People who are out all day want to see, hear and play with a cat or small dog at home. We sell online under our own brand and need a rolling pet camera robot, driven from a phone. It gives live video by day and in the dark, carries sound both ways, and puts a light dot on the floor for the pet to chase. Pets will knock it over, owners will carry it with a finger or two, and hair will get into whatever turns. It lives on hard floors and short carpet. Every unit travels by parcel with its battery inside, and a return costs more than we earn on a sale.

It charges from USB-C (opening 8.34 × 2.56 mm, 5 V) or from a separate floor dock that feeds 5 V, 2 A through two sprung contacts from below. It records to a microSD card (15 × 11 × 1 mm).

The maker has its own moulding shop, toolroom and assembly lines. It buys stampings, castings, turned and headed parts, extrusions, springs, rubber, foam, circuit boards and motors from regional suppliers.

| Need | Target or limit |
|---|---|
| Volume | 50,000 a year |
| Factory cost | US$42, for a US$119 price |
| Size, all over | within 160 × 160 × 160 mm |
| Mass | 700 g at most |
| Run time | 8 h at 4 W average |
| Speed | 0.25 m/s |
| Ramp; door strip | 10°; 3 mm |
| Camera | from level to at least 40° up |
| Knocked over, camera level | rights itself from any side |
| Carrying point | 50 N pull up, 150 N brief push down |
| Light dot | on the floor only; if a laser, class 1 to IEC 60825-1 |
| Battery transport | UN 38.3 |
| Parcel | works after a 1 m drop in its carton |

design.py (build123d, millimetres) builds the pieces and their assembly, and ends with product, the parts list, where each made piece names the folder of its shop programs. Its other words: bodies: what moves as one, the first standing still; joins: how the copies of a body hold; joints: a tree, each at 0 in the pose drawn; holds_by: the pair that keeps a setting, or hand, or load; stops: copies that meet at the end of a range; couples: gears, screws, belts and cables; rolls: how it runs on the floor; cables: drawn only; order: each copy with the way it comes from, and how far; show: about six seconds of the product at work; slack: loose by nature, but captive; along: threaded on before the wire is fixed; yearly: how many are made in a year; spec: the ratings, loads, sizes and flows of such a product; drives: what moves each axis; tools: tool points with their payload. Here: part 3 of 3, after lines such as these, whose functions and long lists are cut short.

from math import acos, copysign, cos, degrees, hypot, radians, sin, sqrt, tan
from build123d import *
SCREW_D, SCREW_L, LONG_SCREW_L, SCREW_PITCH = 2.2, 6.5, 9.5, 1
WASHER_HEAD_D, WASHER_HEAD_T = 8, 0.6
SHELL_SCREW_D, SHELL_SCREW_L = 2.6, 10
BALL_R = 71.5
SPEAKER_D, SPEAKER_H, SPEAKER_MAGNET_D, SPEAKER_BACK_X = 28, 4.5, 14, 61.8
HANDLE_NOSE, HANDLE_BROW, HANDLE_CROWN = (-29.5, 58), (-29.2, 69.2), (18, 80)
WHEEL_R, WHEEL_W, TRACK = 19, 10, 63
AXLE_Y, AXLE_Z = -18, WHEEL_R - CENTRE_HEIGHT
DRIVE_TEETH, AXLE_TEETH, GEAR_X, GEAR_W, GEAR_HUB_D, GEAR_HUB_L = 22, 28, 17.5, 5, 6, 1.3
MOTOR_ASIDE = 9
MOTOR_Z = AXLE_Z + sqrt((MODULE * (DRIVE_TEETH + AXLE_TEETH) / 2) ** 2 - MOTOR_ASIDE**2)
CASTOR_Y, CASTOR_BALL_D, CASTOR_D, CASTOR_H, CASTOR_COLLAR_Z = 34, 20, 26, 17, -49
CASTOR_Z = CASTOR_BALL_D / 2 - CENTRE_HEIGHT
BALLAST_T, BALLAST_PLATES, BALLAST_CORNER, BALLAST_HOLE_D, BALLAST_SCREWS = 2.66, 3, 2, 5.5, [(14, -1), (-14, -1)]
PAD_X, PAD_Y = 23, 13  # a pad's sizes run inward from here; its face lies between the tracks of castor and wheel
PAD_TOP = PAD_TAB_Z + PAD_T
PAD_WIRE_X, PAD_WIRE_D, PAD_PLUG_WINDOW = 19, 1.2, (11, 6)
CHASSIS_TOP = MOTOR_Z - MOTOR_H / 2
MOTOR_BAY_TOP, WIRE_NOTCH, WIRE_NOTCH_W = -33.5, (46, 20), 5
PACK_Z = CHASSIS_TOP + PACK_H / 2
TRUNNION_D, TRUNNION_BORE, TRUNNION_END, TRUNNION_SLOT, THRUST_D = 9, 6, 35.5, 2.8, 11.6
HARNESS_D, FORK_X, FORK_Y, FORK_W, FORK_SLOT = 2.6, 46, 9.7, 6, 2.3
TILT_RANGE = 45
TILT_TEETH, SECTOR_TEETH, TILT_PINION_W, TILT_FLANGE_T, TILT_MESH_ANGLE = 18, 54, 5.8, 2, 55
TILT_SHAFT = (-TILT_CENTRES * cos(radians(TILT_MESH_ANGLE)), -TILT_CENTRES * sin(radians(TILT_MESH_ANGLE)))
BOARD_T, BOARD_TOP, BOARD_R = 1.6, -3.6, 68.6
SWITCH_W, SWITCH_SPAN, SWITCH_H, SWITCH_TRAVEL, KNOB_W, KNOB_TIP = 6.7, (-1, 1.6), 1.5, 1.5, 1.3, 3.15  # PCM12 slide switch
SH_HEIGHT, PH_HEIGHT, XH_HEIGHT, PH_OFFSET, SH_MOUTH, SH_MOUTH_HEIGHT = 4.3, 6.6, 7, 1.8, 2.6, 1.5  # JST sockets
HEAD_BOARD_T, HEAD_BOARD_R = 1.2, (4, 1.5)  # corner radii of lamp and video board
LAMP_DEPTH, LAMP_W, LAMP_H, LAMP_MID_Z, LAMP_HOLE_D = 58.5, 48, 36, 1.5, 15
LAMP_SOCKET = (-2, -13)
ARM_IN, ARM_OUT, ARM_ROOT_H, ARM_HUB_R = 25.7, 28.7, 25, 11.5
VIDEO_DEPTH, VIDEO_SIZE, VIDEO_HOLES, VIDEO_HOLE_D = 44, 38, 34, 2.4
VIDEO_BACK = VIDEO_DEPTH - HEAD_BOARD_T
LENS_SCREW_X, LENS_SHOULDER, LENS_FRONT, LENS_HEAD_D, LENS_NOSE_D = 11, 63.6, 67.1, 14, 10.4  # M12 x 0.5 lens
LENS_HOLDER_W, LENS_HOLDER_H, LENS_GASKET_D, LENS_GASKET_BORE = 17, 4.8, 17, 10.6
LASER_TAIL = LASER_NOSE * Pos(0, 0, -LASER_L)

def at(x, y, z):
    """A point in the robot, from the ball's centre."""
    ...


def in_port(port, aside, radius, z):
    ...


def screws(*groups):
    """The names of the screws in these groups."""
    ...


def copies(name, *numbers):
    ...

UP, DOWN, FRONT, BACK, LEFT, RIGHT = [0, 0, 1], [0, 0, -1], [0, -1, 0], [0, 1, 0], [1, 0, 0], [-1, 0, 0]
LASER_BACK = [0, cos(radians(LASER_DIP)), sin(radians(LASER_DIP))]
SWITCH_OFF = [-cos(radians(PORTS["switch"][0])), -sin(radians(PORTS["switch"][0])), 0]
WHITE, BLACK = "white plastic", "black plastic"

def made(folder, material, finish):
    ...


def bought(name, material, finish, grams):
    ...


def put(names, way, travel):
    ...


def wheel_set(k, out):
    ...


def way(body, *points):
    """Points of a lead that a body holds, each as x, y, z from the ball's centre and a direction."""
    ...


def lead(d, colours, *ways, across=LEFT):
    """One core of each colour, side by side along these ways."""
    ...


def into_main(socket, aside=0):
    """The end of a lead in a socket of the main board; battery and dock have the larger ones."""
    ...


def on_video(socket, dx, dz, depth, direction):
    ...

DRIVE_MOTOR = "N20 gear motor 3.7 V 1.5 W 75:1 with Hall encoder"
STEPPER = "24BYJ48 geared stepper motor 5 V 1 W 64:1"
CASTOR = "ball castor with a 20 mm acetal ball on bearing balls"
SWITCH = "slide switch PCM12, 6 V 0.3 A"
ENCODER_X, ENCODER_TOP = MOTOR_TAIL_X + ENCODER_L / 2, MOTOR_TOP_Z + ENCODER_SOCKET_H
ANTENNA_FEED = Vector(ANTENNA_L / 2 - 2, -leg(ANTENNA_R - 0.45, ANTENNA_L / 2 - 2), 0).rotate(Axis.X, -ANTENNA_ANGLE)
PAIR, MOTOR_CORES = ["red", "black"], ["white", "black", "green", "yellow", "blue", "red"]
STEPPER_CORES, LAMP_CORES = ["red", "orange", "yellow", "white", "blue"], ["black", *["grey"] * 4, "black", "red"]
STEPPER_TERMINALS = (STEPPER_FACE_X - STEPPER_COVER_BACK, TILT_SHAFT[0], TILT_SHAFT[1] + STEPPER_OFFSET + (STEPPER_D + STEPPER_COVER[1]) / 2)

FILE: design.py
# Electrics
# Rails
#   VBUS  5 V, 1.5 A, from USB-C, and VIN, 5 V less a diode's drop, 2 A, from the dock pads (dock wires): the two inlets of the BQ24166 switching charger
#   VSYS  3.7 V, 1.1 A, and 3 A with both wheels stalled, from the charger's power path through the power switch's transistor. The path draws on the inlet first,
#         and on the battery (battery lead with its thermistor, 3 A fuse) for the rest; docked, a watching robot charges at 1.3 A, a sleeping one at 2 A,
#         and the charge ends at 0.2 A or by a timer
#   +5V   0.3 A, from the MT3608 step-up, for the stepper
#   +3V3  0.6 A at most, from an AP2112, for controller, inertial sensor and dock receivers; from a second one, which sleeps with the camera, for card and encoders
#   Head  VSYS at 0.7 A over the harness. Always on: 3.3 V for the radio, and 3.3 V for the motion sensor on the lamp board.
#         When the controller wakes them: 3.3 V at 0.3 A, 2.8 V, 1.8 V, 1.2 V and 0.9 V on the video board
# Drives and sensors
#   Wheel motors, 0.8 A stalled: a DRV8837 each (1.8 A), which brakes by shorting; their Hall encoders go to the STM32; one six-core motor lead each
#   Tilt stepper, 0.2 A: ULN2003A, stepper lead; no encoder, it homes on the lower stop
#   Speaker: PAM8302A, speaker lead
#   Image sensor: on the video board; filter switch: DRV8837, filter lead; antenna: ESP32-C3 radio, coax
#   Laser: a switched MIC5501 at its rated 3.0 V, laser lead; it is lit only under 8 degrees of tilt, where its dot lies on the floor
#   White and infrared lamps: two AO3400A; these and the microphone go over the lamp lead to the video processor
#   The motion sensor and the radio wake the STM32, each over a core of the harness
#   The charger tells the STM32 when an inlet feeds it, which ends the run onto the dock; the STM32 starts a charge anew if the timer ends it early
#   Reset button and status lamp: STM32; charge lamp: the charger, so that it also shows with the robot off
#   There is no stop button: the power switch cuts VSYS, and all drivers sleep unless the STM32 wakes them
cables = [
    *lead(HARNESS_D, ["black"],
          way("head", on_video("harness", 0, 0, VIDEO_BACK - SH_HEIGHT, BACK), (7, -17, 13, [0.2, 1, -0.35]), (ARM_IN - 2, 0, 0, LEFT)),
          way("body", (TRUNNION_END + 1, 0, 0, LEFT), (FORK_X, FORK_Y, 0, BACK), (36, 25, 12, [-1, 0.3, 0.1]), into_main("head"))),
    # Battery lead: thermistor, minus and plus
    *lead(1.3, ["white", "black", "red"], way("body", (-20, 2, PACK_Z + 4.6, [0, -1, 0.5]), (-20, -5.5, -13, UP), (-21.5, 16, 12.5, BACK), into_main("battery"))),
    # Motor leads
    *lead(0.7, MOTOR_CORES, way("body", (ENCODER_X, AXLE_Y + MOTOR_ASIDE, ENCODER_TOP, UP), (-8, 18, 8.5, BACK), into_main("left motor"))),
    *lead(0.7, MOTOR_CORES, way("body", (-ENCODER_X, AXLE_Y - MOTOR_ASIDE, ENCODER_TOP, UP), (11, -14, -14, [-0.1, 1, 0.5]), (6.5, 18, 8.5, BACK), into_main("right motor"))),
    # Stepper lead
    *lead(0.8, STEPPER_CORES, way("body", (*STEPPER_TERMINALS, UP), (-44, -3, 13, BACK), (-42.5, 16, 11, [0, 1, -0.2]), into_main("stepper"))),
    # Speaker lead
    *lead(0.8, PAIR, way("body", (SPEAKER_BACK_X + SPEAKER_H / 2, 0, 11.5, RIGHT), (52, 13, 14, [-0.3, 1, 0]), (40, 39, 10, [-0.3, 1, -0.2]), into_main("speaker")), across=[1, 1, 0]),
    # Dock wires, soldered into the pads; they run ahead of the castor and up through the chassis
    *lead(1, ["red"], way("body", (PAD_X - PAD_WIRE_X, PAD_Y, PAD_TOP, UP), (11, 10.5, -47.5, LEFT), (38, 12, -47.5, [1, 0.6, 0.4]),
                          (WIRE_NOTCH[0] + 0.6, WIRE_NOTCH[1] - 0.6, CHASSIS_TOP, UP), (51, 20.8, 2, UP), (46.5, 23.5, 7.5, [-1, 0.5, 0]), into_main("dock", 1))),
    *lead(1, ["black"], way("body", (PAD_WIRE_X - PAD_X, PAD_Y, PAD_TOP, UP), (4, PAD_Y, -46, LEFT), (36, 13.3, -49, [1, 0.4, 0.3]),
                            (WIRE_NOTCH[0] - 0.6, WIRE_NOTCH[1] + 0.6, CHASSIS_TOP, UP), (49, 20.6, 4, UP), (44.5, 23.5, 9.5, [-1, 0.5, 0]), into_main("dock", -1))),
    # Lamp lead, through the carrier's lower notch
    *lead(0.8, LAMP_CORES, way("head", (LAMP_SOCKET[0], HEAD_BOARD_T + SH_MOUTH_HEIGHT - LAMP_DEPTH, LAMP_SOCKET[1] - SH_MOUTH, DOWN), (LAMP_SOCKET[0], -48.5, -25, BACK),
                               on_video("lamp", 0, -SH_MOUTH, VIDEO_BACK - SH_MOUTH_HEIGHT, UP))),
    # Laser lead and filter lead
    *lead(0.8, PAIR, way("head", (*LASER_TAIL.position, LASER_BACK), on_video("laser", 0, SH_MOUTH, VIDEO_BACK - SH_MOUTH_HEIGHT, DOWN))),
    *lead(0.6, PAIR, way("head", (-LENS_HOLDER_W / 2, -VIDEO_DEPTH - 2.5, -6.5, RIGHT), (-12, -VIDEO_DEPTH - 2.3, -10.3, DOWN),
                         on_video("filter", -SH_MOUTH, 0, VIDEO_DEPTH + SH_MOUTH_HEIGHT, LEFT)), across=BACK),
    # Antenna coax, up behind the heat spreader
    *lead(0.8, ["black"], way("head", on_video("antenna", 0, 0, VIDEO_BACK - 1.7, [1, 0.7, 0]), (17, -20, -13.5, [0.2, 1, 0.3]), (20, -13, -1, UP), (21, -21, 17, [0, -0.7, 1]), (*ANTENNA_FEED, [-1, -0.15, 0.2]))),
]
product = {
    "name": "Rolling pet camera robot",
    "yearly": 50000,
    "pieces": {
        "Lower shell": made("lower_shell", "ABS", WHITE),
        "Upper shell": made("upper_shell", "ABS", WHITE),
        "Handle": made("handle", "ABS", WHITE),
        "Side cap": made("side_cap", "ABS", WHITE),
        "Eye window": made("eye_window", "PC", "#17181a plastic"),  # a black grade that passes infrared
        "Status window": made("status_window", "PC", "#e9e9e4 plastic"),  # a milky diffusing grade
        "Switch slider": made("switch_slider", "ABS", WHITE),
        "Speaker gasket": made("speaker_gasket", "foam", "black foam"),
        "Speaker": bought("speaker 28 mm 8 ohm 1 W with lead and plug", "steel", "zinc steel", 5),
        "Speaker clamp": made("speaker_clamp", "ABS", BLACK),
        "Tyre": made("tyre", "TPE", "black rubber"),
        "Wheel hub": made("wheel_hub", "acetal (POM)", BLACK),
        "Axle": made("axle", "cold-heading steel C10C", "nickel"),
        "Axle gear": made("axle_gear", "PA6", "#e6e0cc plastic"),
        "Axle bush": bought("oil-filled sintered bronze flanged bush 3 x 6 x 6, ISO 2795", "sintered bronze", "bronze", 1.2),
        "Drive motor": bought(DRIVE_MOTOR, "steel", "zinc steel", 11),
        "Drive shaft": bought(DRIVE_MOTOR, "steel", "steel", 1),
        "Drive pinion": made("drive_pinion", "acetal (POM)", WHITE),
        "Castor": bought(CASTOR, "ABS and steel", BLACK, 4),
        "Castor ball": bought(CASTOR, "acetal (POM)", BLACK, 6),
        "Ballast plate": made("ballast_plate", "steel DC01", "zinc steel"),
        "Charging pad": made("charging_pad", "brass C260", "gold"),
        "Pad backing": made("pad_backing", "ABS", BLACK),
        "Chassis": made("chassis", "ABS", BLACK),
        "Motor clamp": made("motor_clamp", "ABS", BLACK),
        "Motor foam": made("motor_foam", "foam", "black foam"),
        "Battery": bought("lithium-ion battery pack 3.7 V 10000 mAh, two cells in parallel, with protection board, thermistor and plug", "lithium-ion cells", "blue plastic", 145),
        "Battery foam": made("battery_foam", "foam", "black foam"),
        "Tilt frame": made("tilt_frame", "ABS", "dark grey plastic"),
        "Bearing cap": made("bearing_cap", "acetal (POM)", WHITE),
        "Tilt motor": bought(STEPPER, "steel", "zinc steel", 26),
        "Tilt shaft": bought(STEPPER, "brass", "brass", 2),
        "Tilt pinion": made("tilt_pinion", "acetal (POM)", WHITE),
        "Main board": made("main_board", "FR4", "green"),
        "Power switch": bought(SWITCH, "steel", "nickel", 0.1),
        "Switch knob": bought(SWITCH, "PA6", BLACK, 0.01),
        "Visor": made("visor", "PC", "#17181a plastic"),  # a black grade that passes infrared
        "Lens bezel": made("lens_bezel", "ABS", "dark grey plastic"),
        "Lens window": bought("anti-reflection coated glass window 11.8 x 0.7", "glass", "#5b3fc4 glass", 0.2),
        "Lens gasket": made("lens_gasket", "foam", "black foam"),

        "Lamp lens": made("lamp_lens", "PC", "#efe9c0 plastic"),  # a milky diffusing grade
        "Sensor dome": bought("Fresnel dome 10 mm for a PIR sensor", "HDPE", BLACK, 0.2),
        "Microphone": bought("electret microphone 4 mm in a 6 mm rubber boot", "rubber", "black rubber", 0.4),
        "Laser": bought("laser module 650 nm 3 V 0.06 W, class 1, 6 x 10.5, with lead and plug", "brass", "blackened steel", 1.3),
        "Lamp board": made("lamp_board", "FR4", "black"),
        "Camera carrier": made("camera_carrier", "PC-ABS", BLACK),
        "Video board": made("video_board", "FR4", "green"),
        "Lens": {**bought("M12 lens 2.8 mm in a holder with infrared filter switch", "glass and plastic", "#4d35b5 plastic", 6),
                 "threads": [{"male": False, "d": 2, "pitch": 0.4, "from": [side * LENS_SCREW_X, 0, 0], "to": [side * LENS_SCREW_X, 0, LENS_HOLDER_H]} for side in (1, -1)]},
        "Video processor": bought("video processor chip QFN-88 0.6 W", "epoxy", BLACK, 0.3),
        "Thermal pad": made("thermal_pad", "rubber", "grey rubber"),  # self-adhesive gap filler of acrylic rubber
        "Heat spreader": made("heat_spreader", "aluminium 5052-H32", "black anodised aluminium"),
        "Antenna": bought("self-adhesive flexible Wi-Fi antenna with coax and U.FL plug", "polyimide", "#a86a1c plastic", 0.4),
        "Screw": {"bought": f"TAPPING {SCREW_D}x{SCREW_L}"},
        "Long screw": {"bought": f"TAPPING {SCREW_D}x{LONG_SCREW_L}"},
        "Ballast screw": {**bought(f"thread-forming screw {SCREW_D} x {SCREW_L} with {WASHER_HEAD_D} mm washer head", "steel", "zinc steel", 0.5),
                          "threads": [{"male": True, "d": SCREW_D, "pitch": -SCREW_PITCH, "from": [0, 0, 0], "to": [0, 0, -SCREW_L]}]},
        "Shell screw": {"bought": f"TAPPING {SHELL_SCREW_D}x{SHELL_SCREW_L}"},
        "Lens screw": {"bought": "ISO7045 M2x6"},
    },
    "bodies": {
        "body": ["Lower shell-1"],
        "head": ["Visor-1", "Lens bezel-1", "Lens window-1", "Lens gasket-1", "Lamp lens-1", "Sensor dome-1", "Microphone-1", "Laser-1", "Lamp board-1", "Camera carrier-1", "Video board-1", "Lens-1",
                 "Video processor-1", "Thermal pad-1", "Heat spreader-1", "Antenna-1", *copies("Lens screw", 1, 2), *screws("lamp board", "carrier", "video board", "spreader")],
        "tilt pinion": ["Tilt shaft-1", "Tilt pinion-1"],
        **{f"{side} wheel": [f"Axle-{k}", f"Axle gear-{k}", f"Wheel hub-{k}", f"Tyre-{k}"] for k, side in ((1, "left"), (2, "right"))},
        **{f"{side} pinion": [f"Drive shaft-{k}", f"Drive pinion-{k}"] for k, side in ((1, "left"), (2, "right"))},
        "castor ball": ["Castor ball-1"],
        "slider": ["Switch knob-1", "Switch slider-1"],
    },
    "joins": [
        # Hubs and axle gears sit on knurls, pinions on flats
        *[[f"{a}-{k}", f"{b}-{k}", "press"] for k in (1, 2) for a, b in (("Wheel hub", "Axle"), ("Axle gear", "Axle"), ("Drive pinion", "Drive shaft"))],
        ["Tilt pinion-1", "Tilt shaft-1", "press"],
        ["Lens window-1", "Lens bezel-1", "glue"],
        ["Lens bezel-1", "Visor-1", "glue"],
        ["Laser-1", "Visor-1", "glue"],
        *[[window, "Lower shell-1", "glue"] for window in (*copies("Eye window", 1, 2), "Status window-1")],
        ["Antenna-1", "Visor-1", "glue"],
        *[[foam, "Motor clamp-1", "glue"] for foam in copies("Motor foam", 1, 2)],
        ["Battery foam-1", "Battery-1", "glue"],
        ["Thermal pad-1", "Heat spreader-1", "glue"],
        ["Microphone-1", "Lamp board-1", "solder"],
        ["Video processor-1", "Video board-1", "solder"],
        ["Power switch-1", "Main board-1", "solder"],
    ],
    "joints": [
        {"name": "left wheel", "type": "hinge", "on": "body", "moves": "left wheel", "at": at(TRACK / 2, AXLE_Y, AXLE_Z), "axis": LEFT},
        {"name": "right wheel", "type": "hinge", "on": "body", "moves": "right wheel", "at": at(-TRACK / 2, AXLE_Y, AXLE_Z), "axis": LEFT},
        {"name": "tilt", "type": "hinge", "on": "body", "moves": "head", "at": at(0, 0, 0), "axis": RIGHT, "range": [0, TILT_RANGE]},
        {"name": "left pinion", "type": "hinge", "on": "body", "moves": "left pinion", "at": at(GEAR_X, AXLE_Y + MOTOR_ASIDE, MOTOR_Z), "axis": LEFT},
        {"name": "right pinion", "type": "hinge", "on": "body", "moves": "right pinion", "at": at(-GEAR_X, AXLE_Y - MOTOR_ASIDE, MOTOR_Z), "axis": LEFT},
        {"name": "tilt pinion", "type": "hinge", "on": "body", "moves": "tilt pinion", "at": at(-ARM_OUT, *TILT_SHAFT), "axis": RIGHT},
        {"name": "castor", "type": "ball", "on": "body", "moves": "castor ball", "at": at(0, CASTOR_Y, CASTOR_Z), "axis": LEFT, "slack": True},
        {"name": "power", "type": "slide", "on": "body", "moves": "slider", "at": list(in_port("switch", 0, BALL_R, BOARD_TOP / 2).position), "axis": SWITCH_OFF,
         "range": [0, SWITCH_TRAVEL], "holds_by": ["Power switch-1", "Switch knob-1"]},
    ],
    "stops": [{"joint": "tilt", "at": end, "between": ["Camera carrier-1", "Tilt frame-1"]} for end in (0, TILT_RANGE)]
    + [{"joint": "power", "at": end, "between": ["Switch knob-1", "Power switch-1"]} for end in (0, SWITCH_TRAVEL)],
    "couples": [
        {"follows": "left pinion", "drive": "left wheel", "ratio": -AXLE_TEETH / DRIVE_TEETH, "between": ["Drive pinion-1", "Axle gear-1"]},
        {"follows": "right pinion", "drive": "right wheel", "ratio": -AXLE_TEETH / DRIVE_TEETH, "between": ["Drive pinion-2", "Axle gear-2"]},
        {"follows": "tilt pinion", "drive": "tilt", "ratio": -SECTOR_TEETH / TILT_TEETH, "between": ["Tilt pinion-1", "Camera carrier-1"]},
    ],
    "drives": [
        {"joint": "left wheel", "by": ["Drive motor-1", "Drive shaft-1"], "rated": 0.02, "peak": 0.08, "speed": 900},
        {"joint": "right wheel", "by": ["Drive motor-2", "Drive shaft-2"], "rated": 0.02, "peak": 0.08, "speed": 900},
        # The stepper gives about 0.022 N m at this speed; without current its gearbox's friction holds the head
        {"joint": "tilt", "by": ["Tilt motor-1", "Tilt shaft-1"], "rated": 0.06, "peak": 0.08, "speed": 15},
    ],
    "tools": [{"on": "Lens-1", "at": at(0, -LENS_FRONT, 0), "payload_kg": 0}],
    "rolls": {"along": FRONT, "wheels": [["left wheel", "Tyre-1"], ["right wheel", "Tyre-2"], ["castor.turn", "Castor ball-1"]]},
    "cables": cables,
    "order": [
        *wheel_set(1, LEFT),
        *wheel_set(2, RIGHT),
        {"group": "bezel", "steps": [{"put": ["Lens bezel-1"]}, put(["Lens window-1"], FRONT, 10)]},
        {"group": "lamp board", "steps": [{"put": ["Lamp board-1"]}, put(["Microphone-1"], FRONT, 10)]},
        {"group": "camera", "steps": [{"put": ["Video board-1"]}, put(["Video processor-1"], BACK, 10), put(["Lens-1"], FRONT, 10), put(copies("Lens screw", 1, 2), BACK, 10)]},
        {"group": "spreader", "steps": [{"put": ["Heat spreader-1"]}, put(["Thermal pad-1"], FRONT, 10)]},
        {"group": "head", "steps": [
            {"put": ["Visor-1"]}, put(["@bezel"], FRONT, 10), put(["Laser-1"], LASER_BACK, 50), put(["Lens gasket-1", "Lamp lens-1", "Sensor dome-1", "Antenna-1"], BACK, 50),
            put(["@lamp board"], BACK, 50), put(screws("lamp board"), BACK, 50), put(["Camera carrier-1"], BACK, 40), put(screws("carrier"), BACK, 75),
            put(["@camera"], BACK, 90), put(screws("video board"), BACK, 75), put(["@spreader"], BACK, 70), put(screws("spreader"), BACK, 70)]},
        {"group": "tilt unit", "steps": [
            {"put": ["Tilt frame-1"]}, put(["Tilt motor-1", "Tilt shaft-1"], RIGHT, 25), put(screws("stepper"), RIGHT, 30), put(["Tilt pinion-1"], LEFT, 12),
            {"put": ["@head"], "path": [[0, 0.4, 2], [0, 0, 70]]}, put(copies("Bearing cap", 1, 2), UP, 70), put(screws("bearing caps"), UP, 75)]},
        {"group": "main board", "steps": [{"put": ["Main board-1"]}, put(["Power switch-1", "Switch knob-1"], UP, 10)]},
        {"group": "clamp", "steps": [{"put": ["Motor clamp-1"]}, put(copies("Motor foam", 1, 2), DOWN, 10)]},
        {"group": "core", "steps": [
            {"put": ["Chassis-1"]}, put(["@motor 1"], UP, 30), put(["@motor 2"], UP, 30), put(["@clamp"], UP, 25), put(screws("motor clamp"), UP, 25),
            put(["Battery-1"], UP, 30), put(["Battery foam-1"], UP, 10),
            {"put": ["@tilt unit"], "path": [[0, 0, 2], [0, -120, 0]]}, put(screws("frame"), UP, 90), put(["@main board"], UP, 80), put(screws("main board"), UP, 80)]},
        {"group": "speaker cap", "steps": [
            {"put": ["Side cap-1"]}, put(["Speaker gasket-1"], RIGHT, 15), put(["Speaker-1"], RIGHT, 15), put(["Speaker clamp-1"], RIGHT, 15), put(screws("speaker"), RIGHT, 15)]},
        {"group": "lid", "steps": [{"put": ["Upper shell-1"]}, put(["Handle-1"], UP, 45), put(screws("handle"), DOWN, 80)]},
        {"put": ["Lower shell-1"]},
        put(["Castor-1", "Castor ball-1"], DOWN, 25),
        put(screws("castor"), DOWN, 20),
        put([*copies("Charging pad", 1, 2), *copies("Eye window", 1, 2), "Status window-1"], UP, 80),
        put(["Pad backing-1"], UP, 80),
        put(screws("pads"), UP, 80),
        *[put([f"Ballast plate-{k + 1}"], UP, 70) for k in range(BALLAST_PLATES)],
        put(copies("Ballast screw", 1, 2), UP, 75),
        put(["@wheel set 1"], UP, 80),
        put(["@wheel set 2"], UP, 80),
        put(["@core"], UP, 80),
        put(screws("base"), DOWN, 25),
        put(["Switch slider-1"], UP, 15),
        put(["@speaker cap"], UP, 45),
        put(["Side cap-2"], UP, 45),
        put(["@lid"], UP, 80),
        put(copies("Shell screw", 1, 2, 3, 4), DOWN, 90),
    ],
    "show": [
        {"move": {"roll": 300, "tilt": TILT_RANGE}, "seconds": 3},
        {"light": True, "seconds": 0.5},
        {"move": {"roll": 0, "tilt": 0}, "seconds": 3},
    ],
    "spec": {"size": [143, 143, 146], "grams": 540, "volts": 3.7, "watts": 4, "run_hours": 8,
             "loads": [{"on": "Handle-1", "newtons": newtons, "way": direction, "at": at(0, *HANDLE_CROWN)} for newtons, direction in ((50, UP), (150, DOWN))]},
}
